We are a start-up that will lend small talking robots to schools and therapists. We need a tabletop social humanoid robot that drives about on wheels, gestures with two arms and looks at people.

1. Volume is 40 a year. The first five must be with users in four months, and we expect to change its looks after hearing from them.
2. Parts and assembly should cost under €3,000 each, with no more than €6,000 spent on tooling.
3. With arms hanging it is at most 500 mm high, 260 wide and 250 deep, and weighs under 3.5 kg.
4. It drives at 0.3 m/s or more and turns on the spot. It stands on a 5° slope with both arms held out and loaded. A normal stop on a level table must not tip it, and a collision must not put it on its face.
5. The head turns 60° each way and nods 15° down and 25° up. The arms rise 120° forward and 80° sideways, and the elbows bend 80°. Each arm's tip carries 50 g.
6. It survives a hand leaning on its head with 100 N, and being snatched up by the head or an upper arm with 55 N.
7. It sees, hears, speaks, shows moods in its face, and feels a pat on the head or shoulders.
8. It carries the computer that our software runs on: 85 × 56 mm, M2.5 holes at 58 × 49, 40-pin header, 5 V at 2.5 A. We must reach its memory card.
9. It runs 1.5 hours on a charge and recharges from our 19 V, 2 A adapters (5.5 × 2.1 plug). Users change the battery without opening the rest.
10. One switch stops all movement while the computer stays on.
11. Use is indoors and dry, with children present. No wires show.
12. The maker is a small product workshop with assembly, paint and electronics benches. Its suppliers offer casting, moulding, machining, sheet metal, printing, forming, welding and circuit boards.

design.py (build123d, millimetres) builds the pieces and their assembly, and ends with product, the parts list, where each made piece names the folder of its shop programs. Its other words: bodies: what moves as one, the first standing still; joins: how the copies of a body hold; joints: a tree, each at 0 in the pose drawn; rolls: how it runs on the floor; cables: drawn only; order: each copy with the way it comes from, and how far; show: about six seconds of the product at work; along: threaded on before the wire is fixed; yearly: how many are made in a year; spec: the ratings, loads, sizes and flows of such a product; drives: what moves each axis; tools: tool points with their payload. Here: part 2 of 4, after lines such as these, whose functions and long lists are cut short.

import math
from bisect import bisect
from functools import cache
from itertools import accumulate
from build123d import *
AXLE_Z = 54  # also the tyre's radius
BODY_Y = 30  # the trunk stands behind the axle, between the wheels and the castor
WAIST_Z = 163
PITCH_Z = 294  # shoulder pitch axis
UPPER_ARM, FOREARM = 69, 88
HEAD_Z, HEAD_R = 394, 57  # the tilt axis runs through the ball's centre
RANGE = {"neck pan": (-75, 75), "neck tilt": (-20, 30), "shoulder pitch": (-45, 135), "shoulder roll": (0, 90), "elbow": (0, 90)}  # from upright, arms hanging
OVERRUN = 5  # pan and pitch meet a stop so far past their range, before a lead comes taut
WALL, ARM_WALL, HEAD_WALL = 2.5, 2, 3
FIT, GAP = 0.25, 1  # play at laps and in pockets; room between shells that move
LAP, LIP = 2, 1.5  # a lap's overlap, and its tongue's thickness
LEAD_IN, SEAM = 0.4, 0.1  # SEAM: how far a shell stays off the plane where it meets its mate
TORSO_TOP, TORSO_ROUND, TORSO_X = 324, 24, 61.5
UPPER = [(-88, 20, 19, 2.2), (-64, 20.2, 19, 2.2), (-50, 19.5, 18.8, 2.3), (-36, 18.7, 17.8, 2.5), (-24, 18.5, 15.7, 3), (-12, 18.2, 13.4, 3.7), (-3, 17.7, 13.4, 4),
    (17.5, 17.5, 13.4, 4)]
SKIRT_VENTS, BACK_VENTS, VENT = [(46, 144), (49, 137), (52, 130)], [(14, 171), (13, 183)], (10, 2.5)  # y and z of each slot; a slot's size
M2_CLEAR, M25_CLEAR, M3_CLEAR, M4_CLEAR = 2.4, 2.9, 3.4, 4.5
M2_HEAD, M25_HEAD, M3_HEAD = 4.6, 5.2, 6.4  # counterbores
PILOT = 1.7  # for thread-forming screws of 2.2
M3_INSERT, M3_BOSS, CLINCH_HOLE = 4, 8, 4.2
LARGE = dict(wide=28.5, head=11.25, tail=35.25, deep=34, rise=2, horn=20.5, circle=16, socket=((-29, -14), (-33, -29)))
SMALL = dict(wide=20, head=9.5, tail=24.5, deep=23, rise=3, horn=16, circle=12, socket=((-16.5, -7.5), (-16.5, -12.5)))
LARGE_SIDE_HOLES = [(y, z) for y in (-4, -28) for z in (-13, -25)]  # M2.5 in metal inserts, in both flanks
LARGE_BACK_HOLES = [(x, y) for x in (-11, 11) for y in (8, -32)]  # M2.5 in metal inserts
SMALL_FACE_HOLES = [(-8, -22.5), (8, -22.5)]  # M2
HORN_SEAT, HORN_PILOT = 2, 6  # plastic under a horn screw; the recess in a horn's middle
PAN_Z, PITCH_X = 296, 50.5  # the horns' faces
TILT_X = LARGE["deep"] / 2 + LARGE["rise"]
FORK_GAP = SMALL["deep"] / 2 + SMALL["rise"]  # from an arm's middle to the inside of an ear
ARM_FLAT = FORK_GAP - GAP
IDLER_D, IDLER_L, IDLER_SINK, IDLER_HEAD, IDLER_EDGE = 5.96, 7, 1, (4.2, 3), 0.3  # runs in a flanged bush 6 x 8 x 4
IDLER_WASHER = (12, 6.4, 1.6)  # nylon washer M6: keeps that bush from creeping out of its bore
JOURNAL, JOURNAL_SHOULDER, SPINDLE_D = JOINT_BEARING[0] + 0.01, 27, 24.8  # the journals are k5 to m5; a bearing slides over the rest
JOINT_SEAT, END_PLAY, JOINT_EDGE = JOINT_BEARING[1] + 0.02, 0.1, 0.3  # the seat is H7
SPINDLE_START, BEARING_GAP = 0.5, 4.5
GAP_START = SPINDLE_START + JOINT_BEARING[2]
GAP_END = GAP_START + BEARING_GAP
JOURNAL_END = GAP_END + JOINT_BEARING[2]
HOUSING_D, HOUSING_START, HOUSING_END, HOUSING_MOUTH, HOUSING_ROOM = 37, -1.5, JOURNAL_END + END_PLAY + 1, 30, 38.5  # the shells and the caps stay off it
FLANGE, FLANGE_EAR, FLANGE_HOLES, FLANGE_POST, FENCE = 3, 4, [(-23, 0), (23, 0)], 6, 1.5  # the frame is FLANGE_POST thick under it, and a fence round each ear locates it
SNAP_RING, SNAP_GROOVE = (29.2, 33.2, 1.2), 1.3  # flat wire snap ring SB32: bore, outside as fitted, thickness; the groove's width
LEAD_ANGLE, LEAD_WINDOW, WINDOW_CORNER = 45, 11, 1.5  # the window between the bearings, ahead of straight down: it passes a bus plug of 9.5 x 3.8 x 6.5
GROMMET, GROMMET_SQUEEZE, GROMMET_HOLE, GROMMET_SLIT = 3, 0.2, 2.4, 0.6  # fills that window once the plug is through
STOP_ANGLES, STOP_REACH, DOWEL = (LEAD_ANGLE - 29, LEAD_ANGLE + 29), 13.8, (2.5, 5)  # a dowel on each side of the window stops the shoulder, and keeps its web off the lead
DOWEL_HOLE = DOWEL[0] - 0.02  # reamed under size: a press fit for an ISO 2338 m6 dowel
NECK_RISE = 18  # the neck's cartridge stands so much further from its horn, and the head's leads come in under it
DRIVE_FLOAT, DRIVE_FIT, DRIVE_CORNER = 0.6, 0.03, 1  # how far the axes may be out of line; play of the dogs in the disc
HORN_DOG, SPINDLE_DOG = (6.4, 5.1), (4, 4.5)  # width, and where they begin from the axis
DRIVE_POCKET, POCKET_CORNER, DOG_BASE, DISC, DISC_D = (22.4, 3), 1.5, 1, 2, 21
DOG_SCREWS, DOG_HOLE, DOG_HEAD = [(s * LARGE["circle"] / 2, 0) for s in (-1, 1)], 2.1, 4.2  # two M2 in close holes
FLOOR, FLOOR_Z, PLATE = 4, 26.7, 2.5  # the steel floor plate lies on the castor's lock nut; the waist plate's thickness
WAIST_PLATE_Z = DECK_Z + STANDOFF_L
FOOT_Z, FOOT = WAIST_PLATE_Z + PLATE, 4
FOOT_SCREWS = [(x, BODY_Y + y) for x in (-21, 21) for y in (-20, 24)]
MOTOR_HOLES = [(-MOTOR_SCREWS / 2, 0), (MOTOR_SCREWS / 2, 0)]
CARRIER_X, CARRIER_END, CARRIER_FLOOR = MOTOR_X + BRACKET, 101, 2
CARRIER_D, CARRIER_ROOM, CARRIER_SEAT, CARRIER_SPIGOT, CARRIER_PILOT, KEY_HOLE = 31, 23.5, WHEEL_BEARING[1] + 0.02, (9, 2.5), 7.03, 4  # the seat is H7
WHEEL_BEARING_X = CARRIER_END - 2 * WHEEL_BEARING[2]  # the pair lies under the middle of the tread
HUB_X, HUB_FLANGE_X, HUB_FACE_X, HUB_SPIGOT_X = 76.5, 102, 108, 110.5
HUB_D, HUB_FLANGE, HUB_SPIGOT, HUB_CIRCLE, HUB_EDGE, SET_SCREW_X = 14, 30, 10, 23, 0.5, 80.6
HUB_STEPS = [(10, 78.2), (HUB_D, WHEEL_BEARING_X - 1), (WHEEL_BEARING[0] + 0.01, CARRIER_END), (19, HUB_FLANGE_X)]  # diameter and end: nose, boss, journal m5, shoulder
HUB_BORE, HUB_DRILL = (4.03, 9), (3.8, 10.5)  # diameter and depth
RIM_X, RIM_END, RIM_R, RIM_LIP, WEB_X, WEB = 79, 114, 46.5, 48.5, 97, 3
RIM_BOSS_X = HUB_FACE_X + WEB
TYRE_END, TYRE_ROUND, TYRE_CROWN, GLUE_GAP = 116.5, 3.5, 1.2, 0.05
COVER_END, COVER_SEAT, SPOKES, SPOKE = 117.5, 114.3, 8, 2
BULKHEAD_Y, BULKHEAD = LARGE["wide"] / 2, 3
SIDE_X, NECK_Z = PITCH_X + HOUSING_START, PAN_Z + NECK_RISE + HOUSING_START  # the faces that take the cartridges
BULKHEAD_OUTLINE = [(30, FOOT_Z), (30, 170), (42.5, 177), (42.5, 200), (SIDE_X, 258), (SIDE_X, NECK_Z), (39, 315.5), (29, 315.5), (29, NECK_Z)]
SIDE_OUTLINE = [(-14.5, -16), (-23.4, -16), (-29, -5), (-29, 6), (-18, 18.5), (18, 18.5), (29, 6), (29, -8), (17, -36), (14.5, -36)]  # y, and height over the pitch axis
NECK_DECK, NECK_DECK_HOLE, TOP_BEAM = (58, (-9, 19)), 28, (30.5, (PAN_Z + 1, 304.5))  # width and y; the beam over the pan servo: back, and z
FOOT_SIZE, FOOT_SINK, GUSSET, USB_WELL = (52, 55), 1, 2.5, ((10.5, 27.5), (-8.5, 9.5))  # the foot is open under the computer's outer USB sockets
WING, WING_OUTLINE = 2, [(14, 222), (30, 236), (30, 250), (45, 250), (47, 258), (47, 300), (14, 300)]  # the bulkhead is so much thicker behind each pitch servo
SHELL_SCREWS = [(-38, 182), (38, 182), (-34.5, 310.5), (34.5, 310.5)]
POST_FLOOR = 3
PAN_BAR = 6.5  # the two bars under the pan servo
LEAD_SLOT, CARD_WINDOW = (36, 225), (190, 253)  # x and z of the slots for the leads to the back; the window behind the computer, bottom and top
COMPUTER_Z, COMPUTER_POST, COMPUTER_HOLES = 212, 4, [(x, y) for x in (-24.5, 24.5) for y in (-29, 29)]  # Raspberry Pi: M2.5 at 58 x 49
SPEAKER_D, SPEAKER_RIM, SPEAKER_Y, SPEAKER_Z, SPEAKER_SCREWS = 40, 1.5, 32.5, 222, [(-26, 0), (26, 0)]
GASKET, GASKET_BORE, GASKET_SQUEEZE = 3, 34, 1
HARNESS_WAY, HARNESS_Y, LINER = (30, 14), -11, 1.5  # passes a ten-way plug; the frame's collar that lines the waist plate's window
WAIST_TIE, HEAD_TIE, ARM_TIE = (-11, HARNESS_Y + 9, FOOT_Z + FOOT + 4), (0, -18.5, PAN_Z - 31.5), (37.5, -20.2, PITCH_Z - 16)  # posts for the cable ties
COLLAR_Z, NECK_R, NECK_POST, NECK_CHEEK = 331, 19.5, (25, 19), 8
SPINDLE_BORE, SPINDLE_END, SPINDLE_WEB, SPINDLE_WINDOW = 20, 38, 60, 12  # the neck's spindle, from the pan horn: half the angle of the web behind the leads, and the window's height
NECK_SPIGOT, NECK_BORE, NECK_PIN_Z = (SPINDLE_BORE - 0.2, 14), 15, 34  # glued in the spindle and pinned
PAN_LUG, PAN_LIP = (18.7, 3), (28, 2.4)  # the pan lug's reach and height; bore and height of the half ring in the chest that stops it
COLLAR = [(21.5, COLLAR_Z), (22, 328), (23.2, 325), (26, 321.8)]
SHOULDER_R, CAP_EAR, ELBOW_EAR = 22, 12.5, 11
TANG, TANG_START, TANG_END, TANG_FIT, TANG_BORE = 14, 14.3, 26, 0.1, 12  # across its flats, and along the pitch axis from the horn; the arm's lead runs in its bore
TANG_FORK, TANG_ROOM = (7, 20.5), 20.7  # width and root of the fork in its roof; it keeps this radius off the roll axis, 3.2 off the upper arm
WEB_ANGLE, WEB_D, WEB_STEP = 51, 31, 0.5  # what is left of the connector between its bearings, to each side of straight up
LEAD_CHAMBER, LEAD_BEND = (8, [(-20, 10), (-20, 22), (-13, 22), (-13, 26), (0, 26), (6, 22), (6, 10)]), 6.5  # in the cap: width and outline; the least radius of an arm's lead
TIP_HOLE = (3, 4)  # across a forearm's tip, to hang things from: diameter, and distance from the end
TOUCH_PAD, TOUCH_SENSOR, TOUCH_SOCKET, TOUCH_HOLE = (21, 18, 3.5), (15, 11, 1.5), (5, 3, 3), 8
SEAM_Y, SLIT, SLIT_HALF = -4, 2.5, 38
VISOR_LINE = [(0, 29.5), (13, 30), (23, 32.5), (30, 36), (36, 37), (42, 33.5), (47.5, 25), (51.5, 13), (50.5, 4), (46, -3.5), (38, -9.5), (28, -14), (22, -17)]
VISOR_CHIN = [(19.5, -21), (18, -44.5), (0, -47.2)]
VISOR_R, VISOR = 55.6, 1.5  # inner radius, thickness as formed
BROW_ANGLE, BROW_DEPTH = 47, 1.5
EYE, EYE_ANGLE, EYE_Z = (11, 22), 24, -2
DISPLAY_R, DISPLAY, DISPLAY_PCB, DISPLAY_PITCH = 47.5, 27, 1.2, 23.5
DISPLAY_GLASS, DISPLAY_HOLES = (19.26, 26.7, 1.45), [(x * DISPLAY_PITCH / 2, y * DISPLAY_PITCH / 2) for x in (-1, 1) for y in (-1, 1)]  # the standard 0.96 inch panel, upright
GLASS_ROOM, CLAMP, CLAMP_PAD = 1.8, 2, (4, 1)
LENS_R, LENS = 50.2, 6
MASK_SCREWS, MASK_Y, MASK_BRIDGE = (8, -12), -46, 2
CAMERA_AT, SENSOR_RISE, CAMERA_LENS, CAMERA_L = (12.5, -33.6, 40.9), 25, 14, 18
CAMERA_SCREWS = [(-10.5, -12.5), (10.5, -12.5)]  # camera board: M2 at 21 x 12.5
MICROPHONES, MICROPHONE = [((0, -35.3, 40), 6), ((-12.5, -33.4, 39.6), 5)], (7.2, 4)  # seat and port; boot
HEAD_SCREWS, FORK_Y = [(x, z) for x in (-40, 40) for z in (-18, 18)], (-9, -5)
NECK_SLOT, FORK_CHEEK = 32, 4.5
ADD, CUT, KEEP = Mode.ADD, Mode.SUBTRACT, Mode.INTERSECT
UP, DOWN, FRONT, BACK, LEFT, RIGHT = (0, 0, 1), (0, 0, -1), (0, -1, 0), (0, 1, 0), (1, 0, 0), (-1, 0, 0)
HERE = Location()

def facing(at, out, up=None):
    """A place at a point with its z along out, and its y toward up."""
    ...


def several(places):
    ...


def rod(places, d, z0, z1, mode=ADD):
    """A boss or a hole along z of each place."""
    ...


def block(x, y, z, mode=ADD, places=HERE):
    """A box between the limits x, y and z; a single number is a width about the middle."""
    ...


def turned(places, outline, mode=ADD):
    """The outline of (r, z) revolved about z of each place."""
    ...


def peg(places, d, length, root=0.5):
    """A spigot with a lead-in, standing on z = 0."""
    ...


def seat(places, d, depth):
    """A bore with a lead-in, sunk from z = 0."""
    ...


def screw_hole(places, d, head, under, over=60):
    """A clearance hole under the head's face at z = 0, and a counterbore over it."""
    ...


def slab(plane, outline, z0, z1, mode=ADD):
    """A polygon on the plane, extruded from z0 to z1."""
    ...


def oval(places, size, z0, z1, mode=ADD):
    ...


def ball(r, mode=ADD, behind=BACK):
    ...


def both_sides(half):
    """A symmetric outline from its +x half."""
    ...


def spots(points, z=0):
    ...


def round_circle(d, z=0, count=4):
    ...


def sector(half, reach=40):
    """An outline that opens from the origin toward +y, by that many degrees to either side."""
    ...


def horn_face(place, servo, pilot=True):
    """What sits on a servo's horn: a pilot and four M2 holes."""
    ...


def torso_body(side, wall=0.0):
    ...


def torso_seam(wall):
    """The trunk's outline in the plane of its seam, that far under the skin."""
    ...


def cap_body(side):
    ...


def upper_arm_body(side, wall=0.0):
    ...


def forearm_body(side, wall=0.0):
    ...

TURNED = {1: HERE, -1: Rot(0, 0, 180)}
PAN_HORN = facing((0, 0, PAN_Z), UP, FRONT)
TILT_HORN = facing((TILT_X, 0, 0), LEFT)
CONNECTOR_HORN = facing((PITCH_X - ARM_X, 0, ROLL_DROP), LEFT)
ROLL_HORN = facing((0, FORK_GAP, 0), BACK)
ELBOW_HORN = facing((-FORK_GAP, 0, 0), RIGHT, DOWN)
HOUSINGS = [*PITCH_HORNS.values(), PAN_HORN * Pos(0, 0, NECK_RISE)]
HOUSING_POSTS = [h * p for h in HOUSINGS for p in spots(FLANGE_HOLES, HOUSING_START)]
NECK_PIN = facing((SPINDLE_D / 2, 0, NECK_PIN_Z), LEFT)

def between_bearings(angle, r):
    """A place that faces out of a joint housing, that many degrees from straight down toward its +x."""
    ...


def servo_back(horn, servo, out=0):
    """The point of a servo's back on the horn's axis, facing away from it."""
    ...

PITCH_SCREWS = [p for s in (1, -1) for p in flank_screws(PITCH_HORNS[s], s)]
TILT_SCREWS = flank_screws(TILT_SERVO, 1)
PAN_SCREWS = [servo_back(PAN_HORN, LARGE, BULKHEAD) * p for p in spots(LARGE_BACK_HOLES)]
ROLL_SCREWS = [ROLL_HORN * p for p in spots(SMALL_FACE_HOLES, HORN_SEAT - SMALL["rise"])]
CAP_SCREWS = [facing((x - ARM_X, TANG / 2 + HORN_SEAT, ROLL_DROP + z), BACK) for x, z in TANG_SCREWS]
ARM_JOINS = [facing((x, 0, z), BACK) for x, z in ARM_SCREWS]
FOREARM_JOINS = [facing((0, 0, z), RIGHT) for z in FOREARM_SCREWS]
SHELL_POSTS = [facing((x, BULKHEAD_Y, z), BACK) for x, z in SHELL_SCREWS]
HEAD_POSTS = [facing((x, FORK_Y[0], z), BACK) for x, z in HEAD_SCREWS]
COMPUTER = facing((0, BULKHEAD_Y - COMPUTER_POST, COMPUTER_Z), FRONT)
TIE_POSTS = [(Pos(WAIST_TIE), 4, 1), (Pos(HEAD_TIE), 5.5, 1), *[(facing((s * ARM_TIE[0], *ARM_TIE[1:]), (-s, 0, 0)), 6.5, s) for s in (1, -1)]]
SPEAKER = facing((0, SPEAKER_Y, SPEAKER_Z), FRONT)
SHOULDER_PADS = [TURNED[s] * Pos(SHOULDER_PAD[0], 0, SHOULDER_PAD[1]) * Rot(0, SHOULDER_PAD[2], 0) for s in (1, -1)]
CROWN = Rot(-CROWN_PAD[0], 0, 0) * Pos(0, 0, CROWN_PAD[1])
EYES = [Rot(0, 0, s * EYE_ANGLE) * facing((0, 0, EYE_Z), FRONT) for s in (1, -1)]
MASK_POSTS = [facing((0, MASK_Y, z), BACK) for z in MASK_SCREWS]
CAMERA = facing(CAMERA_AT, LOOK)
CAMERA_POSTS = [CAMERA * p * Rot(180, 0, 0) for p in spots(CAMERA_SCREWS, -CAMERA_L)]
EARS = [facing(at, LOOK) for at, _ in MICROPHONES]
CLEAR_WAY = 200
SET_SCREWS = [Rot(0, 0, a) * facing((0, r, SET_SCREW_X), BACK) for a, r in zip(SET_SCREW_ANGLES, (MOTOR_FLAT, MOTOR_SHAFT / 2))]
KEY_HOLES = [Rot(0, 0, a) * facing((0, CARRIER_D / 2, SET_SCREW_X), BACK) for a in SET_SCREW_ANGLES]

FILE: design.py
def make_wheel_carrier():
    """A cup on the motor's bracket, centred on the gearbox's pilot: its two bearings carry the wheel, and the motor's shaft only turns it."""
    r, room, bore, pilot, c = CARRIER_D / 2, CARRIER_ROOM / 2, CARRIER_SEAT / 2, CARRIER_PILOT / 2, HUB_EDGE
    spigot, tip, floor = CARRIER_SPIGOT[0] / 2, CARRIER_X - CARRIER_SPIGOT[1], CARRIER_X + CARRIER_FLOOR
    with BuildPart() as carrier:
        turned(HERE, [(pilot, tip), (spigot - c / 2, tip), (spigot, tip + c / 2), (spigot, CARRIER_X), (r - c, CARRIER_X), (r, CARRIER_X + c), (r, CARRIER_END - c), (r - c, CARRIER_END),
            (bore + c, CARRIER_END), (bore, CARRIER_END - c), (bore, WHEEL_BEARING_X), (room, WHEEL_BEARING_X), (room, floor), (pilot, floor)])
        seat(Pos(0, 0, tip) * Rot(180, 0, 0), CARRIER_PILOT, 1)
        rod(spots(MOTOR_HOLES), M3_CLEAR, CARRIER_X, floor, CUT)
        rod(KEY_HOLES, KEY_HOLE, -r / 2, 0, CUT)  # the hub's set screws are reached through these
    return carrier.part


def hub_outline():
    """Diameter and x along the hub, from its nose to the rim of its flange."""
    starts, outline = [HUB_X, *(x for _, x in HUB_STEPS)], []
    for (d, end), start, edge in zip([*HUB_STEPS, (HUB_FLANGE, HUB_FACE_X - HUB_EDGE)], starts, (HUB_EDGE, HUB_EDGE, HUB_EDGE, 0, HUB_EDGE)):
        outline += [*([(d - 2 * edge, start)] if edge else []), (d, start + edge), (d, end)]
    return outline


def make_hub():
    """A stub axle in the carrier's bearings, locked to the flat of the motor's shaft by set screws."""
    spigot, c, (drill, deep) = HUB_SPIGOT / 2, HUB_EDGE, HUB_DRILL
    with BuildPart() as hub:
        turned(HERE, [(0, HUB_X), *[(d / 2, x) for d, x in hub_outline()], (HUB_FLANGE / 2 - c, HUB_FACE_X), (spigot, HUB_FACE_X), (spigot, HUB_SPIGOT_X - c),
            (spigot - c, HUB_SPIGOT_X), (0, HUB_SPIGOT_X)])
        seat(Pos(0, 0, HUB_X) * Rot(180, 0, 0), *HUB_BORE)
        turned(Pos(0, 0, HUB_X), [(0, 0), (drill / 2, 0), (drill / 2, deep), (0, deep + 0.3 * drill)], CUT)
        rod(round_circle(HUB_CIRCLE), 3, HUB_FLANGE_X, HUB_FACE_X, CUT)  # M3
        rod(SET_SCREWS, 3, -1, HUB_D, CUT)  # M3
    return hub.part


def make_rim():
    """A drum on a web that is dished over the carrier."""
    inner, flat = RIM_R - WALL, HUB_FLANGE / 2 + 2
    with BuildPart() as rim:
        turned(HERE, [(0, HUB_FACE_X), (flat, HUB_FACE_X), (inner, WEB_X), (inner, RIM_X), (RIM_LIP, RIM_X), (RIM_LIP, RIM_X + 2), (RIM_R, RIM_X + 2),
            (RIM_R, RIM_END - 1), (RIM_R - 0.6, RIM_END), (inner, RIM_END), (inner, WEB_X + WEB), (flat, RIM_BOSS_X), (0, RIM_BOSS_X)])
        seat(Pos(0, 0, HUB_FACE_X) * Rot(180, 0, 0), HUB_SPIGOT + FIT, WEB)
        rod(round_circle(HUB_CIRCLE), M3_CLEAR, HUB_FACE_X, RIM_END, CUT)
    return rim.part


def make_spoke_cover():
    """Eight spokes in a ring, which keeps the tyre on its rim."""
    ring, boss = RIM_R - WALL - FIT, HUB_FLANGE / 2 + 0.5
    with BuildPart() as windows:
        with BuildSketch(Plane.XY.offset(HUB_FACE_X)) as gaps:
            Circle(ring - 2.5)
            Circle(boss + 1, mode=CUT)
            with PolarLocations(0, SPOKES, -10):
                Polygon((0, -3.6), (RIM_R, -2.4), (RIM_R, 2.4), (0, 3.6), align=None, mode=CUT)
            fillet(gaps.vertices(), 1.5)
        extrude(amount=30)
    with BuildPart() as cover:
        turned(HERE, [(0, RIM_BOSS_X), (boss, RIM_BOSS_X), (boss, COVER_END - SPOKE - 0.3), (ring - 2, TYRE_END + 0.3 - SPOKE), (ring - 2, RIM_END - 2),
            (ring - LEAD_IN, RIM_END - 2), (ring, RIM_END - 1.6), (ring, RIM_END + FIT), (RIM_LIP - FIT, RIM_END + FIT), (RIM_LIP - FIT, TYRE_END - 0.5),
            (RIM_LIP - 1.5, TYRE_END + 0.3), (boss, COVER_END), (0, COVER_END)])
        add(windows.part, mode=CUT)
        screw_hole(round_circle(HUB_CIRCLE, COVER_SEAT), M3_CLEAR, M3_HEAD, 10)
    return cover.part


def make_tyre():
    """Plain and slightly crowned."""
    bore, shoulder = RIM_R + GLUE_GAP, AXLE_Z - TYRE_CROWN
    with BuildPart() as tyre:
        with BuildSketch(Plane.XZ) as tread:
            with BuildLine():
                Polyline((shoulder, TYRE_END), (RIM_LIP, TYRE_END), (RIM_LIP, RIM_END), (bore, RIM_END), (bore, RIM_X + 2), (RIM_LIP, RIM_X + 2), (RIM_LIP, RIM_X), (shoulder, RIM_X))
                ThreePointArc((shoulder, RIM_X), (AXLE_Z, (RIM_X + TYRE_END) / 2), (shoulder, TYRE_END))
            make_face()
            fillet(tread.vertices().group_by(Axis.X)[-1], TYRE_ROUND)
        revolve(axis=Axis.Z)
    return tyre.part


# ---------------------------------------------------------------- trunk


def flange_outline(grow=0):
    """The joint housing's flange: two ears on tangents to its body."""
    body, ear, x = HOUSING_D / 2 + grow, FLANGE_EAR + grow, FLANGE_HOLES[-1][0]
    cos = (body - ear) / x
    sin = math.sqrt(1 - cos**2)
    with BuildSketch() as flange:
        Circle(body)
        with Locations(*FLANGE_HOLES):
            Circle(ear)
        Polygon(*both_sides([(body * cos, -body * sin), (x + ear * cos, -ear * sin), (x + ear * cos, ear * sin), (body * cos, body * sin)]), align=None)
    return flange.sketch


def make_chest_frame():
    """The spine that carries three servos, their three cartridges, the computer and both shells."""
    back, half = BULKHEAD_Y + BULKHEAD, BULKHEAD_OUTLINE[0][0]
    shelf = PAN_Z - LARGE["rise"] - LARGE["deep"]
    bars, (socket_z, socket_x) = shelf - BULKHEAD, LARGE["socket"]
    feet = spots([(x, y - BODY_Y) for x, y in FOOT_SCREWS], FOOT_Z)
    posts = [COMPUTER * p for p in spots(COMPUTER_HOLES)]
    with BuildSketch() as fence:
        with Locations(*FLANGE_HOLES):
            Circle(FLANGE_EAR + 0.2 + FENCE)
        add(flange_outline(0.2), mode=CUT)
        Rectangle(2 * FLANGE_HOLES[-1][0], HOUSING_D, mode=CUT)
    with BuildPart() as frame:
        slab(Plane.XZ, both_sides(BULKHEAD_OUTLINE), -back, -BULKHEAD_Y)
        with BuildSketch(Plane((0, 2.5, FOOT_Z))):
            RectangleRounded(*FOOT_SIZE, 4)
            with Locations((0, -1.25)):
                RectangleRounded(2 * half, 32, 2)
        extrude(amount=FOOT)
        for grow, mode in ((LINER, ADD), (0, CUT)):  # the waist harness passes a collar, which also locates the frame
            with BuildSketch(Plane((0, HARNESS_Y, WAIST_PLATE_Z - 1))):
                RectangleRounded(HARNESS_WAY[0] + 2 * grow, HARNESS_WAY[1] + 2 * grow, 3 + grow)
            extrude(amount=1 + PLATE + FOOT, mode=mode)
        block(*USB_WELL, (FOOT_Z, FOOT_Z + FOOT), CUT)
        for s in (1, -1):
            slab(Plane.YZ, [(-13, FOOT_Z + 1), (BULKHEAD_Y, FOOT_Z + 1), (BULKHEAD_Y, WAIST_Z - 7), (-13, FOOT_Z + FOOT)], s * (half - GUSSET), s * half)  # gusset, beside the USB sockets
            slab(Plane.YZ, [(back, FOOT_Z + 1), (30, FOOT_Z + 1), (30, 195), (26, 203), (26, bars), (back, bars)], s * 12 - 2.25, s * 12 + 2.25)  # rib
            slab(Plane.XZ, [(s * x, z) for x, z in WING_OUTLINE], -back - WING, -back + 1)
            slab(Plane.YZ, [(y, PITCH_Z + z) for y, z in SIDE_OUTLINE], s * (SIDE_X - FLANGE_POST), s * SIDE_X)  # side plate, for the shoulder's cartridge
            block((0, s * (PITCH_X + socket_x[1] + 0.3)), 60, (PITCH_Z + socket_z[0] - 2, PITCH_Z + socket_z[1] + 2), CUT)  # uncovers the pitch servo's rear socket
        block(2 * SIDE_X, (-BULKHEAD_Y - FIT, BULKHEAD_Y), (bars, PITCH_Z + LARGE["head"] + FIT), CUT)  # the pitch servos slide in from the sides
        block(LARGE["wide"] + 2 * FIT, 60, (shelf, TOP_BEAM[1][0]), CUT)  # and the pan servo from behind
        block(2 * SIDE_X - FLANGE_POST, (back, TOP_BEAM[0]), TOP_BEAM[1])
        block(*NECK_DECK, (NECK_Z - FLANGE_POST, NECK_Z))
        rod(HERE, NECK_DECK_HOLE, NECK_Z - FLANGE_POST, NECK_Z, CUT)  # open to the front, for the head's leads
        for place in HOUSINGS:
            extrude(Plane(place).offset(HOUSING_START) * fence.sketch, FENCE, dir=Plane(place).z_dir)
        rod(HOUSING_POSTS, M3_INSERT, -FLANGE_POST, 0, CUT)
        (x, front), (_, rear) = [(abs(x), -y) for x, y in LARGE_BACK_HOLES[:2]]
        block(PAN_BAR, (front - PAN_BAR / 2, rear + PAN_BAR / 2), (bars, shelf), ADD, spots([(-x, 0), (x, 0)]))
        block(2 * x, PAN_BAR - 1.5, (bars, shelf), ADD, Pos(0, front))
        block(8, (HEAD_TIE[1], front), (bars, shelf))
        for place, d, _ in TIE_POSTS:
            rod(place, d, -7.5, 4.5)
            block(2.5, (0, d / 2 + 1.2), (2.5, 4.5), ADD, place)  # keeps the tie on
        rod(posts, 7, -COMPUTER_POST - BULKHEAD - 1.5, 0)
        rod(posts, 3.5, -10, 0, CUT)  # M2.5 inserts
        with BuildSketch(Plane.XZ.offset(-BULKHEAD_Y)):  # air behind the computer, the way to its memory card with the back off, and ways for the leads
            with Locations((0, sum(CARD_WINDOW) / 2)):
                RectangleRounded(18, CARD_WINDOW[1] - CARD_WINDOW[0], 4)
            with Locations(*both_sides([LEAD_SLOT])):
                SlotOverall(44, 9, rotation=90)
        extrude(amount=-BULKHEAD, mode=CUT)
        screw_hole(PITCH_SCREWS, M25_CLEAR, M25_HEAD, BULKHEAD, WING)
        rod(PAN_SCREWS, M25_CLEAR, -BULKHEAD, 0, CUT)
        rod(SHELL_POSTS, M3_CLEAR, 0, BULKHEAD, CUT)
        screw_hole([p * Pos(0, 0, FOOT - FOOT_SINK) for p in feet], M3_CLEAR, M3_HEAD, FOOT, NECK_Z - FOOT_Z)  # a driver reaches the rear two through the beam
    return frame.part


def housing_bore():
    """Radius and z along the joint housing's bore, from its flange to its lip."""
    r, c, groove, lip = JOINT_SEAT / 2, JOINT_EDGE, SPINDLE_START - SNAP_RING[2], JOURNAL_END + END_PLAY
    return [(r + c, HOUSING_START), (r, HOUSING_START + c), (r, groove), (SNAP_RING[1] / 2, groove), (SNAP_RING[1] / 2, groove + SNAP_GROOVE), (r, groove + SNAP_GROOVE), (r, lip),
        (HOUSING_MOUTH / 2, lip), (HOUSING_MOUTH / 2, HOUSING_END)]


STOP_HOLES = [between_bearings(s * angle, HOUSING_D / 2) for s in (1, -1) for angle in STOP_ANGLES]


def make_joint_housing():
    """One bore holds both outer rings, between a lip and a snap ring. It has a window and two dowel holes for either hand."""
    r, c = HOUSING_D / 2, JOINT_EDGE
    with BuildPart() as housing:
        turned(HERE, [(0, HOUSING_START), (r, HOUSING_START), (r, HOUSING_END - c), (r - c, HOUSING_END), (0, HOUSING_END)])
        extrude(Pos(0, 0, HOUSING_START) * flange_outline(), FLANGE, dir=UP)
        turned(HERE, [(0, HOUSING_START), *housing_bore(), (0, HOUSING_END)], CUT)
        rod(spots(FLANGE_HOLES, HOUSING_START), M3_CLEAR, 0, FLANGE, CUT)
        for s in (1, -1):
            with BuildSketch(Plane(between_bearings(s * LEAD_ANGLE, r))):
                RectangleRounded(LEAD_WINDOW, BEARING_GAP, WINDOW_CORNER)
            extrude(amount=-r / 2, mode=CUT)
        rod(STOP_HOLES, DOWEL_HOLE, -r / 2, 1, CUT)
    return housing.part


def make_lead_grommet():
    """Slit, so that it goes onto the lead from the side; it holds the lead in the middle of the window, off the metal."""
    with BuildPart() as grommet:
        with BuildSketch():
            RectangleRounded(LEAD_WINDOW + 2 * GROMMET_SQUEEZE, BEARING_GAP + 2 * GROMMET_SQUEEZE, WINDOW_CORNER + GROMMET_SQUEEZE)
            Circle(GROMMET_HOLE / 2, mode=CUT)
            Rectangle(LEAD_WINDOW, GROMMET_SLIT, align=(Align.MIN, Align.CENTER), mode=CUT)
        extrude(amount=GROMMET)
    return grommet.part


def dog_outline(dog, turn, play=0, slide=0):
    """Two dogs of a coupling, opposite each other; with play and slide, their slots."""
    width, start = dog
    with BuildSketch() as pair:
        with PolarLocations(start - slide + DISC_D / 2, 2, turn):
            RectangleRounded(DISC_D, width + play, DRIVE_CORNER)
    return pair.sketch


def at_spindle_dogs(outline):
    """The corners where the spindle's dogs, or their slots, meet the rim."""
    return [v for v in outline.vertices() if abs(v.X) < SPINDLE_DOG[0] and abs(v.Y) > DISC_D / 2 - 1]


def drive_pocket():
    """In the end of a spindle: room for the disc, and two dogs."""
    with BuildSketch() as pocket:
        Circle(DRIVE_POCKET[0] / 2)
        add(dog_outline(SPINDLE_DOG, 90), mode=CUT)
        fillet(at_spindle_dogs(pocket), POCKET_CORNER)
    return pocket.sketch


def dog_bar():
    with BuildSketch() as bar:
        Circle(DRIVE_POCKET[0] / 2 - DRIVE_FLOAT)
        Rectangle(DRIVE_POCKET[0], HORN_DOG[0], mode=KEEP)
    return bar.sketch


def make_drive_dog():
    """The coupling's half on a servo's horn: a bar with two dogs, in which its screws' heads lie."""
    with BuildPart() as dog:
        extrude(dog_bar(), DOG_BASE, dir=UP)
        with BuildSketch(Plane.XY.offset(DOG_BASE)):
            add(dog_bar())
            add(dog_outline(HORN_DOG, 0), mode=KEEP)
            with PolarLocations(LARGE["circle"], 2):
                SlotCenterToCenter(LARGE["circle"], DOG_HEAD, mode=CUT)
        extrude(amount=DISC)
        rod(spots(DOG_SCREWS), DOG_HOLE, 0, DOG_BASE, CUT)
    return dog.part


def disc_outline():
    with BuildSketch() as disc:
        Circle(DISC_D / 2)
        add(dog_outline(HORN_DOG, 0, DRIVE_FIT, DRIVE_FLOAT), mode=CUT)
        add(dog_outline(SPINDLE_DOG, 90, DRIVE_FIT, DRIVE_FLOAT), mode=CUT)
        fillet(at_spindle_dogs(disc), POCKET_CORNER)
    return disc.sketch


def make_drive_disc():
    """The coupling's middle: it slides one way on the horn's dogs and across that on the spindle's."""
    with BuildPart() as disc:
        extrude(disc_outline(), DISC, dir=UP)
    return disc.part


def joint_collars(side):
    """The collars round the two shoulders and the neck, up to the seam."""
    ring, under = [(0, 50), (SHOULDER_R + 2, 50), (SHOULDER_R + 2, 52), (SHOULDER_R, TORSO_X + 2), (0, TORSO_X + 2)], COLLAR[-1][1] - 2
    with BuildPart(mode=Mode.PRIVATE) as collars:
        turned([facing((0, 0, PITCH_Z), (s, 0, 0)) * Rot(0, 0, 0 if s == -side else 180) for s in (1, -1)], ring)
        turned(Rot(0, 0, -90 * side), [(0, COLLAR_Z), *COLLAR, (SHOULDER_R + 1.5, under), (0, under)])
        add(torso_body(side, WALL - 0.5), mode=CUT)
    add(collars.part)
    block(CLEAR_WAY, (side * SEAM, -side * 60), (0, HEAD_Z), CUT)


def pad_outline(places, grow, z0, z1, mode):
    with BuildSketch(mode=Mode.PRIVATE) as outline:
        RectangleRounded(TOUCH_PAD[0] + 2 * grow, TOUCH_PAD[1] + 2 * grow, 6 + grow)
    shape = Solid.extrude(outline.face().moved(Pos(0, 0, z0)), (0, 0, z1 - z0))
    add([shape.moved(p) for p in several(places)], mode=mode)


def trunk_openings():
    """Chest and back are covers: they close round the three cartridges without touching them."""
    rod(HOUSINGS, HOUSING_ROOM, 0, COLLAR_Z - NECK_Z, CUT)
    rod(HOUSINGS[:2], 2 * SHOULDER_R + 16, TORSO_X - PITCH_X, TORSO_X - PITCH_X + 5, CUT)
    pad_outline(SHOULDER_PADS, FIT, 0, 8, CUT)
    rod(SHOULDER_PADS, TOUCH_HOLE, -6, 0, CUT)


def make_chest():
    """The front of the trunk, with four posts that reach back to the frame."""
    with BuildPart() as room:
        add(torso_body(-1, WALL))
        pad_outline(SHOULDER_PADS, 2, -2, 8, CUT)
    with BuildPart() as lap:
        add([Solid.extrude(torso_seam(WALL - 1).moved(Pos(0, -0.3, 0)), (0, -3, 0)), Solid.extrude(torso_seam(WALL + FIT + 0.1).moved(Pos(0, -1, 0)), (0, LAP + 1, 0))])
        add(Solid.extrude(torso_seam(WALL + FIT + LIP).moved(Pos(0, -4, 0)), (0, 8, 0)), mode=CUT)
        block(CLEAR_WAY, 20, (0, WAIST_Z + 4), CUT)
        block(CLEAR_WAY, 20, (PITCH_Z - SHOULDER_R - 3, HEAD_Z), CUT)
    with BuildPart() as posts:
        rod(SHELL_POSTS, M3_BOSS, -70, 0)
        for x, z in SHELL_SCREWS:  # webs to the nearest wall
            block(*(((x, x * 2), (-70, -1), (z - 1, z + 1)) if z < PITCH_Z else ((x - 1, x + 1), (-70, -14), (z, z + 20))))
    with BuildPart() as chest:
        add(torso_body(-1))
        add(room.part.cut(posts.part), mode=CUT)
        joint_collars(-1)
        rod(SHELL_POSTS, M3_BOSS, -BULKHEAD_Y - 1, 0)
        add(lap.part)
        trunk_openings()
        with BuildSketch(Plane.XY.offset(COLLAR_Z)):  # a half ring, whose ends stop the neck
            Circle(HOUSING_ROOM / 2 + 1)
            Circle(PAN_LIP[0] / 2, mode=CUT)
            with Locations((0, -SEAM)):
                Rectangle(CLEAR_WAY, CLEAR_WAY, align=(Align.CENTER, Align.MAX), mode=KEEP)
        extrude(amount=-PAN_LIP[1])
        rod(SHELL_POSTS, M3_INSERT, -7.5, 0, CUT)
    return chest.part


def make_back():
    """The back of the trunk."""
    heads = [p * Pos(0, 0, BULKHEAD + POST_FLOOR) for p in SHELL_POSTS]
    bosses = [SPEAKER * p for p in spots(SPEAKER_SCREWS, SPEAKER_RIM)]
    with BuildPart() as room:
        add(torso_body(1, WALL))
        pad_outline(SHOULDER_PADS, 2, -2, 8, CUT)
        rod(heads, M3_HEAD + 3, -POST_FLOOR, 40, CUT)
        r, bore, floor = SPEAKER_D / 2, GASKET_BORE / 2, GASKET_SQUEEZE - GASKET
        turned(SPEAKER, [(bore, -14), (r + 2.5, -14), (r + 2.5, SPEAKER_RIM - 0.3), (r + FIT, SPEAKER_RIM - 0.3), (r + FIT, floor), (bore, floor)], CUT)
        rod(bosses, 6, -14, 0, CUT)
    with BuildPart() as back:
        add(torso_body(1))
        add(room.part, mode=CUT)
        joint_collars(1)
        trunk_openings()
        screw_hole(heads, M3_CLEAR, M3_HEAD, POST_FLOOR)
        rod(bosses, PILOT, -5.3, 0, CUT)
        with BuildSketch(Plane.XZ.offset(-SPEAKER_Y - GASKET)):  # speaker grille, and vents over the computer
            for k in range(-3, 4):
                with Locations((0, SPEAKER_Z + 4.5 * k)):
                    SlotOverall(round(2 * math.sqrt(16.5**2 - (4.5 * k) ** 2)), VENT[1])
            with Locations((0, 276)):
                with GridLocations(40, 6, 2, 4):
                    SlotOverall(24, VENT[1])
        extrude(amount=-15, mode=CUT)
        with BuildSketch(Plane.YZ):
            with Locations(*BACK_VENTS):
                SlotOverall(*VENT)
        extrude(amount=70, both=True, mode=CUT)
    return back.part


def make_speaker_clamp():
    """Holds the speaker's rim on its seat."""
    with BuildPart() as clamp:
        with BuildSketch():
            Circle(SPEAKER_D / 2 + 2.5)
            SlotOverall(2 * SPEAKER_SCREWS[1][0] + 7, 7)
            Circle(SPEAKER_D / 2 - 2, mode=CUT)
            with Locations(*SPEAKER_SCREWS):
                Circle(M2_CLEAR / 2 + 0.1, mode=CUT)
        extrude(amount=2)
    return clamp.part


def make_speaker_gasket():
    """Foam between the speaker's rim and its seat."""
    with BuildPart() as gasket:
        rod(HERE, SPEAKER_D, 0, GASKET)
        rod(HERE, GASKET_BORE, 0, GASKET, CUT)
    return gasket.part


def make_touch_pad():
    """A cap over a touch sensor, on each shoulder and on the crown."""
    with BuildPart() as pad:
        pad_outline(HERE, 0, 0, TOUCH_PAD[2], ADD)
        fillet(pad.edges().group_by(Axis.Z)[-1], 1.5)
        block(TOUCH_SENSOR[0] + 2 * FIT, TOUCH_SENSOR[1] + 2 * FIT, (0, TOUCH_SENSOR[2] + 0.5), CUT)
    return pad.part


def make_idler_pin():
    """The pivot opposite a servo's horn."""
    r, c = IDLER_D / 2, IDLER_EDGE
    with BuildPart() as pin:
        turned(HERE, [(0, 0), (r - c, 0), (r, c), (r, IDLER_L - c), (r - c, IDLER_L), (0, IDLER_L)])
        screw_hole(Pos(0, 0, IDLER_L - IDLER_HEAD[1]), M2_CLEAR, IDLER_HEAD[0], IDLER_L)
    return pin.part


# ---------------------------------------------------------------- arms, from the roll axis

ROLL_ROOM, ELBOW_ROOM = UPPER[-1][1] + 1, UPPER[0][2] + 1
CAP_OUTLINE = [(-23, -4), (-5, -11.4), (CAP_EAR, 0), (CAP_EAR, 13), (20, 17), (20, 45), (-23, 45)]
FOREARM_OUTLINE = [(9, 6.3), (21, -ELBOW_ROOM), (30, -ELBOW_ROOM), (30, -FOREARM - 5)]
ABOUT_ROLL, ABOUT_ELBOW = facing((0, 0, 0), BACK), facing((0, 0, 0), LEFT)
IDLER_BORE = (8, 3.6)  # flanged bush 6 x 8 x 4, reamed H7
TANG_ROLL, TANG_HOLE = (CONNECTOR_HORN.inverse() * p for p in (ABOUT_ROLL, CAP_SCREWS[0]))  # as the connector sees them
CAP_IDLER, FOREARM_IDLER = facing((0, -FORK_GAP, 0), BACK), facing((FORK_GAP, 0, 0), RIGHT)


def connector_outline():
    """Diameter and z along the shoulder connector, from the horn outward."""
    c, web = JOINT_EDGE, (GAP_START + WEB_STEP, GAP_END - WEB_STEP)
    return [(JOURNAL - 2 * c, SPINDLE_START), (JOURNAL, SPINDLE_START + c), (JOURNAL, GAP_START), (JOURNAL_SHOULDER, GAP_START), (JOURNAL_SHOULDER, web[0]), (WEB_D, web[0]), (WEB_D, web[1]),
        (JOURNAL_SHOULDER, web[1]), (JOURNAL_SHOULDER, GAP_END), (JOURNAL, GAP_END), (JOURNAL, JOURNAL_END), (SPINDLE_D, JOURNAL_END + c), (SPINDLE_D, TANG_END)]


def make_shoulder_connector():
    """The shoulder's spindle: two journals joined by a web, past which the arm's lead comes in to the axis, and a hollow tang that the cap's halves are clamped on."""
    with BuildPart() as connector:
        turned(HERE, [(0, SPINDLE_START), *[(d / 2, z) for d, z in connector_outline()], (0, TANG_END)])
        extrude(Pos(0, 0, SPINDLE_START) * drive_pocket(), DRIVE_POCKET[1], dir=UP, mode=CUT)
        rod(HERE, TANG_BORE, GAP_START, TANG_END, CUT)
        slab(Plane(TURNED[-1]), sector(180 - WEB_ANGLE), GAP_START, GAP_END, CUT)
        block((TANG / 2, SPINDLE_D), WEB_D, (TANG_START, TANG_END), CUT, list(TURNED.values()))
        block(TANG_FORK[0], (0, SPINDLE_D), (TANG_FORK[1], TANG_END), CUT)
        rod(TANG_ROLL, 2 * TANG_ROOM, -TANG, TANG, CUT)
        rod(TANG_HOLE, M2_CLEAR, -2 * TANG, 0, CUT)
    return connector.part

@cache
def cap_half(side):
    """The left cap's front (-1) or back (1)."""
    with BuildPart() as outline:
        slab(Plane.XZ, CAP_OUTLINE, -30, 30)
        rod(ABOUT_ROLL, 2 * CAP_EAR, -30, 30)
    with BuildPart() as pocket:  # takes the tang on its flats, over its back and under its nose
        rod(CONNECTOR_HORN, SPINDLE_D + 2 * TANG_FIT, 0, TANG_END + FIT)
        block(80, TANG, 80, KEEP)
        rod(ABOUT_ROLL, 2 * (TANG_ROOM - TANG_FIT), -TANG, TANG, CUT)
    with BuildPart() as cap:
        add(cap_body(side))
        add(outline.part, mode=KEEP)
        rod(ABOUT_ROLL, 2 * ROLL_ROOM, -FORK_GAP, FORK_GAP, CUT)
        block((0, 40), 2 * FORK_GAP, (0, ROLL_ROOM + 0.5), CUT)
        block(80, 2 * FORK_GAP, (-30, 0), CUT)
        rod(CONNECTOR_HORN, HOUSING_ROOM, 0, TANG_START + 0.5, CUT)
        add(pocket.part, mode=CUT)
        with BuildSketch(Plane.XZ):  # the chamber for the lead's loop, which the roll draws out
            Circle(TANG_ROOM + TANG_FIT)
            Rectangle(30, 30, align=(Align.MAX, Align.MIN), mode=KEEP)
            Polygon(*LEAD_CHAMBER[1][::-1], align=None)
        extrude(amount=LEAD_CHAMBER[0] / 2, both=True, mode=CUT)
        if side > 0:
            horn_face(ROLL_HORN, SMALL)
            screw_hole(CAP_SCREWS, M2_CLEAR, M2_HEAD, TANG)
        else:
            seat(CAP_IDLER, *IDLER_BORE)
            rod(CAP_SCREWS, 3, -TANG - HORN_SEAT - 5.5, 0, CUT)  # M2 inserts
    return cap.part


def mirrored(shape):
    with BuildPart() as other:
        add(mirror(shape, Plane.YZ, mode=Mode.PRIVATE))
    return other.part


def make_left_cap_front():
    return cap_half(-1)


def make_left_cap_back():
    return cap_half(1)


def make_right_cap_front():
    return mirrored(cap_half(-1))


def make_right_cap_back():
    return mirrored(cap_half(1))


def servo_pocket(horn, play_wide, play_deep):
    rise, deep = SMALL["rise"], SMALL["deep"]
    with BuildPart(mode=Mode.PRIVATE) as pocket:
        block(SMALL["wide"] + 2 * play_wide, (-SMALL["tail"] - 0.15, SMALL["head"] + 0.15), (-rise - deep - play_deep, -rise + play_deep))
        fillet(pocket.edges().filter_by(Axis.Z), 2)
    add(pocket.part.moved(horn), mode=CUT)


def halves_joined(places, male):
    """Two posts meet at the seam: one takes the screw's head, the other its thread, and a spigot lines them up."""
    if male:
        peg([p * Rot(180, 0, 0) for p in places], 4.6, 1.2)
        screw_hole([p * Pos(0, 0, HORN_SEAT) for p in places], M2_CLEAR + 0.1, M2_HEAD, 5)
    else:
        seat(places, 4.6 + 2 * FIT, 1.5)
        rod(places, PILOT, -8.5, 0, CUT)


def upper_arm_half(side):
    """The front (-1) or the back (1), shut round the roll and elbow servos."""
    elbow, inner = Pos(0, 0, -UPPER_ARM), SMALL["deep"] / 2
    with BuildSketch() as sweep:  # what the forearm's ears pass over
        Circle(ELBOW_EAR + 1)
        Polygon((-30, 27), (-30, -30), (27, -30), (10.9, 5), (5, 10.9), align=None)
    with BuildPart() as room:
        add(upper_arm_body(side, ARM_WALL))
        block(60, (side * (inner - 0.5), side * 30), (-SMALL["tail"], 30), CUT)
        for s in (1, -1):
            block((s * inner, s * 30), 60, (-30, 26), CUT, elbow)
        block(60, (side * 3, side * 30), (-7, -5), CUT)  # ribs round the servos
        block(60, (side * 3, side * 30), (-SMALL["tail"] - 2, -19.5), CUT)
        block(60, 60, (-2, 0), CUT, elbow)
        block(60, (side * 4, side * 30), (-SMALL["head"] - 2, -SMALL["head"] + 3), CUT, elbow)
        for s in (1, -1):
            block((s * 5, s * 30), 60, (SMALL["tail"] - 3, SMALL["tail"] + 2), CUT, elbow)
        rod(ARM_JOINS, 7.5, -30, 30, CUT)
    with BuildPart() as arm:
        add(upper_arm_body(side))
        add(room.part, mode=CUT)
        for s in (1, -1):
            extrude(Plane(elbow * ABOUT_ELBOW).offset(s * ARM_FLAT) * sweep.sketch, 20, dir=(s, 0, 0), mode=CUT)
        servo_pocket(ROLL_HORN, 0.15, 0)
        servo_pocket(elbow * ELBOW_HORN, 0, 0.15)
        rod(ABOUT_ROLL, SMALL["horn"] + 1.5 if side > 0 else IDLER_WASHER[0] + 2 * GAP, -30, 30, CUT)
        rod(elbow * ABOUT_ELBOW, SMALL["horn"] + 1.5, -30, 30, CUT)
        slab(Plane.XZ, [(0, 0), (22, 8), (0, 30), (-22, 8)], -2, 2, CUT)  # the lead comes in here
        halves_joined(ARM_JOINS, side > 0)
        if side > 0:
            screw_hole(ROLL_SCREWS, M2_CLEAR, M2_HEAD, HORN_SEAT + 1)
    return arm.part


def make_upper_arm_front():
    return upper_arm_half(-1)


def make_upper_arm_back():
    return upper_arm_half(1)


def forearm_half(side):
    """The half on the horn (-1) or on the idler (1), from the elbow."""
    with BuildPart() as outline:
        slab(Plane.YZ, both_sides(FOREARM_OUTLINE), -30, 30)
        rod(ABOUT_ELBOW, 2 * ELBOW_EAR, -30, 30)
    with BuildPart() as room:
        add(forearm_body(side, ARM_WALL))
        block(60, 60, (-ELBOW_ROOM - ARM_WALL, 30), CUT)
        rod(FOREARM_JOINS, 7.5, -30, 30, CUT)
    with BuildPart() as arm:
        add(forearm_body(side))
        add(outline.part, mode=KEEP)
        add(room.part, mode=CUT)
        with BuildSketch(Plane.XZ):  # the fork round the upper arm's end
            Ellipse(UPPER[0][1] + 2.5, ELBOW_ROOM)
            Rectangle(40, 30, align=(Align.CENTER, Align.MIN))
            Rectangle(2 * FORK_GAP, 60, mode=KEEP)
        extrude(amount=30, both=True, mode=CUT)
        block(6, 6, (-ELBOW_ROOM - 3, 0), CUT, [Pos(0, y) for y in (-23.5, 23.5)])  # notches for opening it
        rod(Pos(0, 0, TIP_HOLE[1] - FOREARM) * ABOUT_ELBOW, TIP_HOLE[0], -30, 30, CUT)
        halves_joined(FOREARM_JOINS, side < 0)
        if side < 0:
            horn_face(ELBOW_HORN, SMALL)
        else:
            seat(FOREARM_IDLER, *IDLER_BORE)
    return arm.part


def make_forearm_inner():
    return forearm_half(-1)


def make_forearm_outer():
    return forearm_half(1)


# ---------------------------------------------------------------- neck and head


def spindle_outline():
    """Diameter and z along the neck's spindle, from the pan horn upward."""
    c, (low, gap, high, end) = JOINT_EDGE, (NECK_RISE + z for z in (SPINDLE_START, GAP_START, GAP_END, JOURNAL_END))
    return [(SPINDLE_D - 2 * c, SPINDLE_START), (SPINDLE_D, SPINDLE_START + c), (SPINDLE_D, low - c), (JOURNAL, low), (JOURNAL, gap), (JOURNAL_SHOULDER, gap), (JOURNAL_SHOULDER, high),
        (JOURNAL, high), (JOURNAL, end), (SPINDLE_D, end + c), (SPINDLE_D, SPINDLE_END - c), (SPINDLE_D - 2 * c, SPINDLE_END)]


def make_neck_spindle():
    """A tube in the neck's bearings. Under them it is open to the front, where the head's leads come in to its axis."""
    with BuildPart() as spindle:
        turned(HERE, [(0, SPINDLE_START), *[(d / 2, z) for d, z in spindle_outline()], (0, SPINDLE_END)])
        extrude(Pos(0, 0, SPINDLE_START) * drive_pocket(), DRIVE_POCKET[1], dir=UP, mode=CUT)
        seat(Pos(0, 0, SPINDLE_END), SPINDLE_BORE, SPINDLE_END - GAP_START)
        slab(Plane.XY, sector(180 - SPINDLE_WEB), GAP_START, GAP_START + SPINDLE_WINDOW, CUT)
        rod(NECK_PIN, DOWEL_HOLE, -DOWEL[1], 1, CUT)
    return spindle.part


def make_neck():
    """A cup under the head, and the post that carries the tilt servo."""
    cup, end, top, room = COLLAR_Z + GAP, PAN_Z + SPINDLE_END, HEAD_Z - LARGE["tail"] - FIT, SPINDLE_D + 2 * FIT
    with BuildPart() as neck:
        turned(HERE, [(0, cup), (NECK_R - 0.5, cup), (NECK_R, cup + 0.5), (NECK_R, cup + 12), (0, cup + 12)])
        add(Solid.make_sphere(HEAD_R + 1.3, Plane((0, 0, HEAD_Z)), -90, 90), mode=CUT)
        with BuildSketch(Plane.XY.offset(cup)):
            RectangleRounded(*NECK_POST, 3)
        extrude(amount=top - cup)
        back, half = BULKHEAD_Y + NECK_CHEEK, NECK_POST[0] / 2
        slab(Plane.YZ, [(4, top), (4, top - 14), (NECK_POST[1] / 2, top - 14), (back, top - 2), (back, HEAD_Z), (BULKHEAD_Y, HEAD_Z), (BULKHEAD_Y, top)], -half, half)
        with BuildSketch(Plane.XY.offset(cup)):  # stop lug
            Polygon(*sector(90 - RANGE["neck pan"][1] - OVERRUN), align=None)
            Circle(PAN_LUG[0], mode=KEEP)
        extrude(amount=PAN_LUG[1], dir=DOWN)
        rod(HERE, room, cup - PAN_LUG[1], end, CUT)
        peg(Pos(0, 0, end) * Rot(180, 0, 0), *NECK_SPIGOT)
        seat(Pos(0, 0, end - NECK_SPIGOT[1]) * Rot(180, 0, 0), NECK_BORE, NECK_SPIGOT[1] + 3)
        with BuildSketch(Plane.XY.offset(end + 3)):
            RectangleRounded(NECK_POST[0] - 4, NECK_POST[1] - 3.4, 1.5)
        extrude(amount=top - end - 3, mode=CUT)
        with BuildSketch(Plane.XZ):  # the leads come out inside the head
            with Locations((0, top - 2)):
                RectangleRounded(15, 20, 3)
        extrude(amount=20, mode=CUT)
        rod(PAN_HORN * NECK_PIN, DOWEL[0] + 0.4, -SPINDLE_D / 2, 0, CUT)
        screw_hole(TILT_SCREWS, M25_CLEAR, M25_HEAD, BULKHEAD, NECK_CHEEK)
    return neck.part


FORK_IDLER = servo_back(TILT_HORN, LARGE, SMALL["rise"]) * Rot(180, 0, 0)


def make_head_fork():
    """Straddles the tilt servo and carries both shells of the head."""
    inner, top = -FORK_IDLER.position.X, 23
    with BuildPart() as fork:
        for x0, x1 in ((TILT_X, TILT_X + FORK_CHEEK), (-inner - 3.5, -inner)):
            with BuildSketch(Plane.YZ.offset(x0)):
                Circle(12)
                Polygon((FORK_Y[0], -top), (0, -top), (8, -8), (8, top), (FORK_Y[0], top), align=None)
            extrude(amount=x1 - x0)
        block((-inner, TILT_X), (FORK_Y[0], 8), (top - FORK_CHEEK, top))
        for x, z in HEAD_SCREWS:
            block((TILT_X if x > 0 else -inner, x), FORK_Y, (z - 5, z + 5))
        rod(HEAD_POSTS, 10, 0, FORK_Y[1] - FORK_Y[0])
        rod(HEAD_POSTS, M3_CLEAR, 0, 5, CUT)
        horn_face(TILT_HORN, LARGE, pilot=False)
        seat(FORK_IDLER, *IDLER_BORE)
    return fork.part


def visor_outline(grow=0):
    """Seen from the front, x across and y up."""
    wider = lambda points: [(x + grow * x / math.hypot(x, z), z + grow * z / math.hypot(x, z)) for x, z in points]
    line, (cheek, jaw, chin) = wider(VISOR_LINE), wider(VISOR_CHIN)
    flip = lambda p: (-p[0], p[1])
    with BuildSketch() as outline:
        with BuildLine():
            Spline(*map(flip, line[:0:-1]), *line)
            RadiusArc(line[-1], (cheek[0] + grow / 2, cheek[1]), -6)
            Line((cheek[0] + grow / 2, cheek[1]), (jaw[0] + grow / 2, jaw[1]))
            ThreePointArc((jaw[0] + grow / 2, jaw[1]), chin, (-jaw[0] - grow / 2, jaw[1]))
            Line((-jaw[0] - grow / 2, jaw[1]), (-cheek[0] - grow / 2, cheek[1]))
            RadiusArc((-cheek[0] - grow / 2, cheek[1]), flip(line[-1]), -6)
        make_face()
    return outline.sketch


VISOR_EYE = (round(VISOR_R * math.sin(math.radians(EYE_ANGLE)), 1), EYE[0] + 0.2, EYE[1] + 0.6)  # x, width and height of the windows that the lenses fill


def visor_trim():
    with BuildSketch() as trim:
        add(visor_outline())
        with Locations((-VISOR_EYE[0], EYE_Z), (VISOR_EYE[0], EYE_Z)):
            Ellipse(VISOR_EYE[1] / 2, VISOR_EYE[2] / 2, mode=CUT)
    return trim.sketch


def make_visor():
    """Smoked sheet, its crown along +z."""
    with BuildPart() as visor:
        ball(VISOR_R + VISOR, behind=DOWN)
        ball(VISOR_R, CUT, DOWN)
        extrude(visor_trim(), HEAD_R + 1, dir=UP, mode=KEEP)
    return visor.part


def neck_slot():
    room = math.degrees(math.asin((NECK_POST[1] / 2 + 1.2) / (HEAD_R - HEAD_WALL)))
    front, back = (math.radians(a + room * math.copysign(1, a)) for a in RANGE["neck tilt"])
    edge = lambda a, r: (r * math.sin(a), -r * math.cos(a))
    slab(Plane.YZ, [edge(front, 45), edge(front, 80), edge(back, 80), edge(back, 45)], -NECK_SLOT / 2, NECK_SLOT / 2, CUT)


def make_face_shell():
    """With the visor's recess, and the dished brow with camera and microphones."""
    inner, brow = HEAD_R - HEAD_WALL, Plane(Rot(-BROW_ANGLE, 0, 0) * facing((0, 0, 0), FRONT))
    with BuildPart() as recesses:
        extrude(Plane.XZ * visor_outline(0.3), HEAD_R + 1, dir=FRONT)
        add(Solid.make_loft([Wire.make_ellipse(20, 5, brow.offset(46)), Wire.make_ellipse(29, 16, brow.offset(60))]))
        ball(HEAD_R - BROW_DEPTH, CUT)
    with BuildPart() as room:
        ball(inner)
        rod(HEAD_POSTS, M3_BOSS, -50, 0, CUT)
        rod(MASK_POSTS, 5.5, -12, 0, CUT)
        rod(CAMERA_POSTS, 5.5, -30, 0, CUT)
        block(21, 2, (-CAMERA_L + 5, 12), CUT, CAMERA * Pos(0, CAMERA_SCREWS[0][1]))
        rod(CAMERA, CAMERA_LENS + 3.5, -8, 8, CUT)
        rod(EARS, MICROPHONE[0] + 3, -MICROPHONE[1], 8, CUT)
    with BuildPart() as face:
        ball(HEAD_R)
        add(room.part, mode=CUT)
        block(CLEAR_WAY, (SEAM_Y, 60), CLEAR_WAY, CUT)
        add(recesses.part, mode=CUT)
        block(2 * SLIT_HALF, (SEAM_Y - SLIT, 0), (30, 60), CUT)  # vent across the crown
        neck_slot()
        oval(EYES, (EYE[0] + 0.3, EYE[1] + 0.3), 50, 60, CUT)
        rod(CAMERA, CAMERA_LENS + 0.3, -9, 12, CUT)
        for ear, (_, port) in zip(EARS, MICROPHONES):
            screw_hole(ear * Rot(180, 0, 0), port, MICROPHONE[0] + 0.3, 10, MICROPHONE[1] + 6)
        rod(HEAD_POSTS, M3_INSERT, -7.5, 0, CUT)
        rod([*MASK_POSTS, *CAMERA_POSTS], PILOT, -6, 0, CUT)
    return face.part


def make_rear_shell():
    """The back of the head."""
    inner = HEAD_R - HEAD_WALL
    heads = [p * Pos(0, 0, FORK_Y[1] - FORK_Y[0] + 2) for p in HEAD_POSTS]
    with BuildPart() as lap:
        turned(facing((0, SEAM_Y, 0), BACK), [(inner - 2.2, -LAP), (inner - 0.8, -LAP), (inner - 0.5, 0), (inner + 1, 0), (inner + 1, 3), (inner - 2.2, 3)])
        block(2 * SLIT_HALF, (-20, 20), (0, 60), CUT)
    with BuildPart() as room:
        ball(inner, behind=FRONT)
        rod(heads, M3_HEAD + 3, -2, 50, CUT)
        pad_outline(CROWN, 2, -2.5, 8, CUT)
    with BuildPart() as rear:
        ball(HEAD_R, behind=FRONT)
        block(CLEAR_WAY, (-60, SEAM_Y), CLEAR_WAY, CUT)
        add(room.part, mode=CUT)
        rod(heads, M3_HEAD + 3, -2, 0)
        add(lap.part)
        neck_slot()
        screw_hole(heads, M3_CLEAR, M3_HEAD, 2)
        pad_outline(CROWN, FIT, 0, 8, CUT)
        rod(CROWN, TOUCH_HOLE, -6, 0, CUT)
    return rear.part


def make_eye_mask():
    """Holds each display on four pegs close under its lens, and keeps their light to two ovals."""
    with BuildPart() as mask:
        block(DISPLAY + 1, DISPLAY + 1, (DISPLAY_R, HEAD_R), ADD, EYES)
        block(20, (-HEAD_R, MASK_Y + MASK_BRIDGE), DISPLAY + 1, ADD, Pos(0, 0, EYE_Z))
        ball(HEAD_R - HEAD_WALL - 0.3, KEEP)
        block(DISPLAY + 0.6, DISPLAY + 2, (DISPLAY_R - 8, DISPLAY_R), CUT, EYES)
        block(DISPLAY_GLASS[0] + 0.6, DISPLAY + 2, (DISPLAY_R, DISPLAY_R + GLASS_ROOM), CUT, EYES)
        oval(EYES, (EYE[0] - 1, EYE[1] - 1), DISPLAY_R, HEAD_R, CUT)
        oval(EYES, (EYE[0] + 1, EYE[1] + 1), LENS_R, HEAD_R, CUT)
        screw_hole([p * Rot(180, 0, 0) for p in MASK_POSTS], M2_CLEAR + 0.1, 5.5 + 2 * FIT, 5)
        peg([e * p * Rot(180, 0, 0) for e in EYES for p in spots(DISPLAY_HOLES, DISPLAY_R)], M2_CLEAR - 0.4, DISPLAY_PCB - 0.1)
    return mask.part


def make_display_clamp():
    """Under the mask's two screws: it bears on the four corners of each display."""
    board, (pad, rise), seat_y = DISPLAY_R - DISPLAY_PCB, CLAMP_PAD, MASK_Y + MASK_BRIDGE
    with BuildPart() as clamp:
        block(DISPLAY, DISPLAY + 1, (board - rise - CLAMP - 1, board - rise), ADD, EYES)
        block(19, (seat_y, seat_y + CLAMP), DISPLAY + 1, ADD, Pos(0, 0, EYE_Z))
        block(18, (-12, 10), (board - 10, board), CUT, EYES)  # window for the plug
        rod([e * p for e in EYES for p in spots(DISPLAY_HOLES, board)], pad, -rise, 0)
        rod(MASK_POSTS, M2_CLEAR + 0.1, 0, 10, CUT)
    return clamp.part


def make_eye_lens():
    """Tinted blue and frosted on its inner face, which the display lights from close behind; its polished rim pipes that light to the front, so the whole oval glows from any side."""
    with BuildPart() as lens:
        with BuildSketch():
            Ellipse(EYE[0] / 2, EYE[1] / 2)
        extrude(amount=LENS)
    return lens.part


# ---------------------------------------------------------------- bought units


def servo_case(servo, large):
    """The horn's face lies on z = 0, the tail toward -y."""
    top, bottom, half = -servo["rise"], -servo["rise"] - servo["deep"], servo["wide"] / 2
    with BuildPart() as case:
        block(servo["wide"], (-servo["tail"], servo["head"]), (bottom, top))
        fillet(case.edges().filter_by(Axis.Z), 2.5 if large else 2.4)
        turned(HERE, [(0, -12), (4.05, -12), (4.05, -4.6), (servo["horn"] / 2 + 0.2, -4.6), (servo["horn"] / 2 + 0.2, 0), (0, 0)], CUT)
        turned(servo_back(HERE, servo), [(0, -6), (1, -6), (1, -IDLER_SINK), (3, -IDLER_SINK), (3, 0), (0, 0)], CUT)
        for s in (1, -1):  # bus sockets
            block((s * (half - 3), s * half), *servo["socket"], CUT)
        for thread in servo_threads(servo, large)[1:]:
            a, b = Vector(thread["from"]), Vector(thread["to"])
            rod(facing(a, (b - a).normalized()), thread["d"], 0, (b - a).length, CUT)
    return case.part


def tapped(d, start, end):
    return {"male": False, "d": d, "pitch": {2: 0.4, 2.5: 0.45, 3: 0.5, 4: 0.7}[d], "from": list(start), "to": list(end)}


def servo_threads(servo, large):
    top, bottom, half = -servo["rise"], -servo["rise"] - servo["deep"], servo["wide"] / 2
    idler = [tapped(2, (0, 0, bottom + IDLER_SINK), (0, 0, bottom + 6))]
    if not large:
        return idler + [tapped(2, (x, y, top), (x, y, top - 5)) for x, y in SMALL_FACE_HOLES]
    return idler + [tapped(2.5, (s * half, y, z), (s * (half - 4), y, z)) for s in (1, -1) for y,
        z in LARGE_SIDE_HOLES] + [tapped(2.5, (x, y, bottom), (x, y, bottom + 4)) for x, y in LARGE_BACK_HOLES]


def servo_horn(servo):
    with BuildPart() as horn:
        turned(HERE, [(0, -11.9), (4, -11.9), (4, -4.5), (servo["horn"] / 2, -4.5), (servo["horn"] / 2, 0), (0, 0)])
        rod(HERE, HORN_PILOT, -1.5, 0, CUT)
        rod(round_circle(servo["circle"]), 2, -4.5, 0, CUT)
    return horn.part


def horn_threads(servo):
    return [tapped(2, p.position, p.position - Vector(0, 0, 4.5)) for p in round_circle(servo["circle"])]
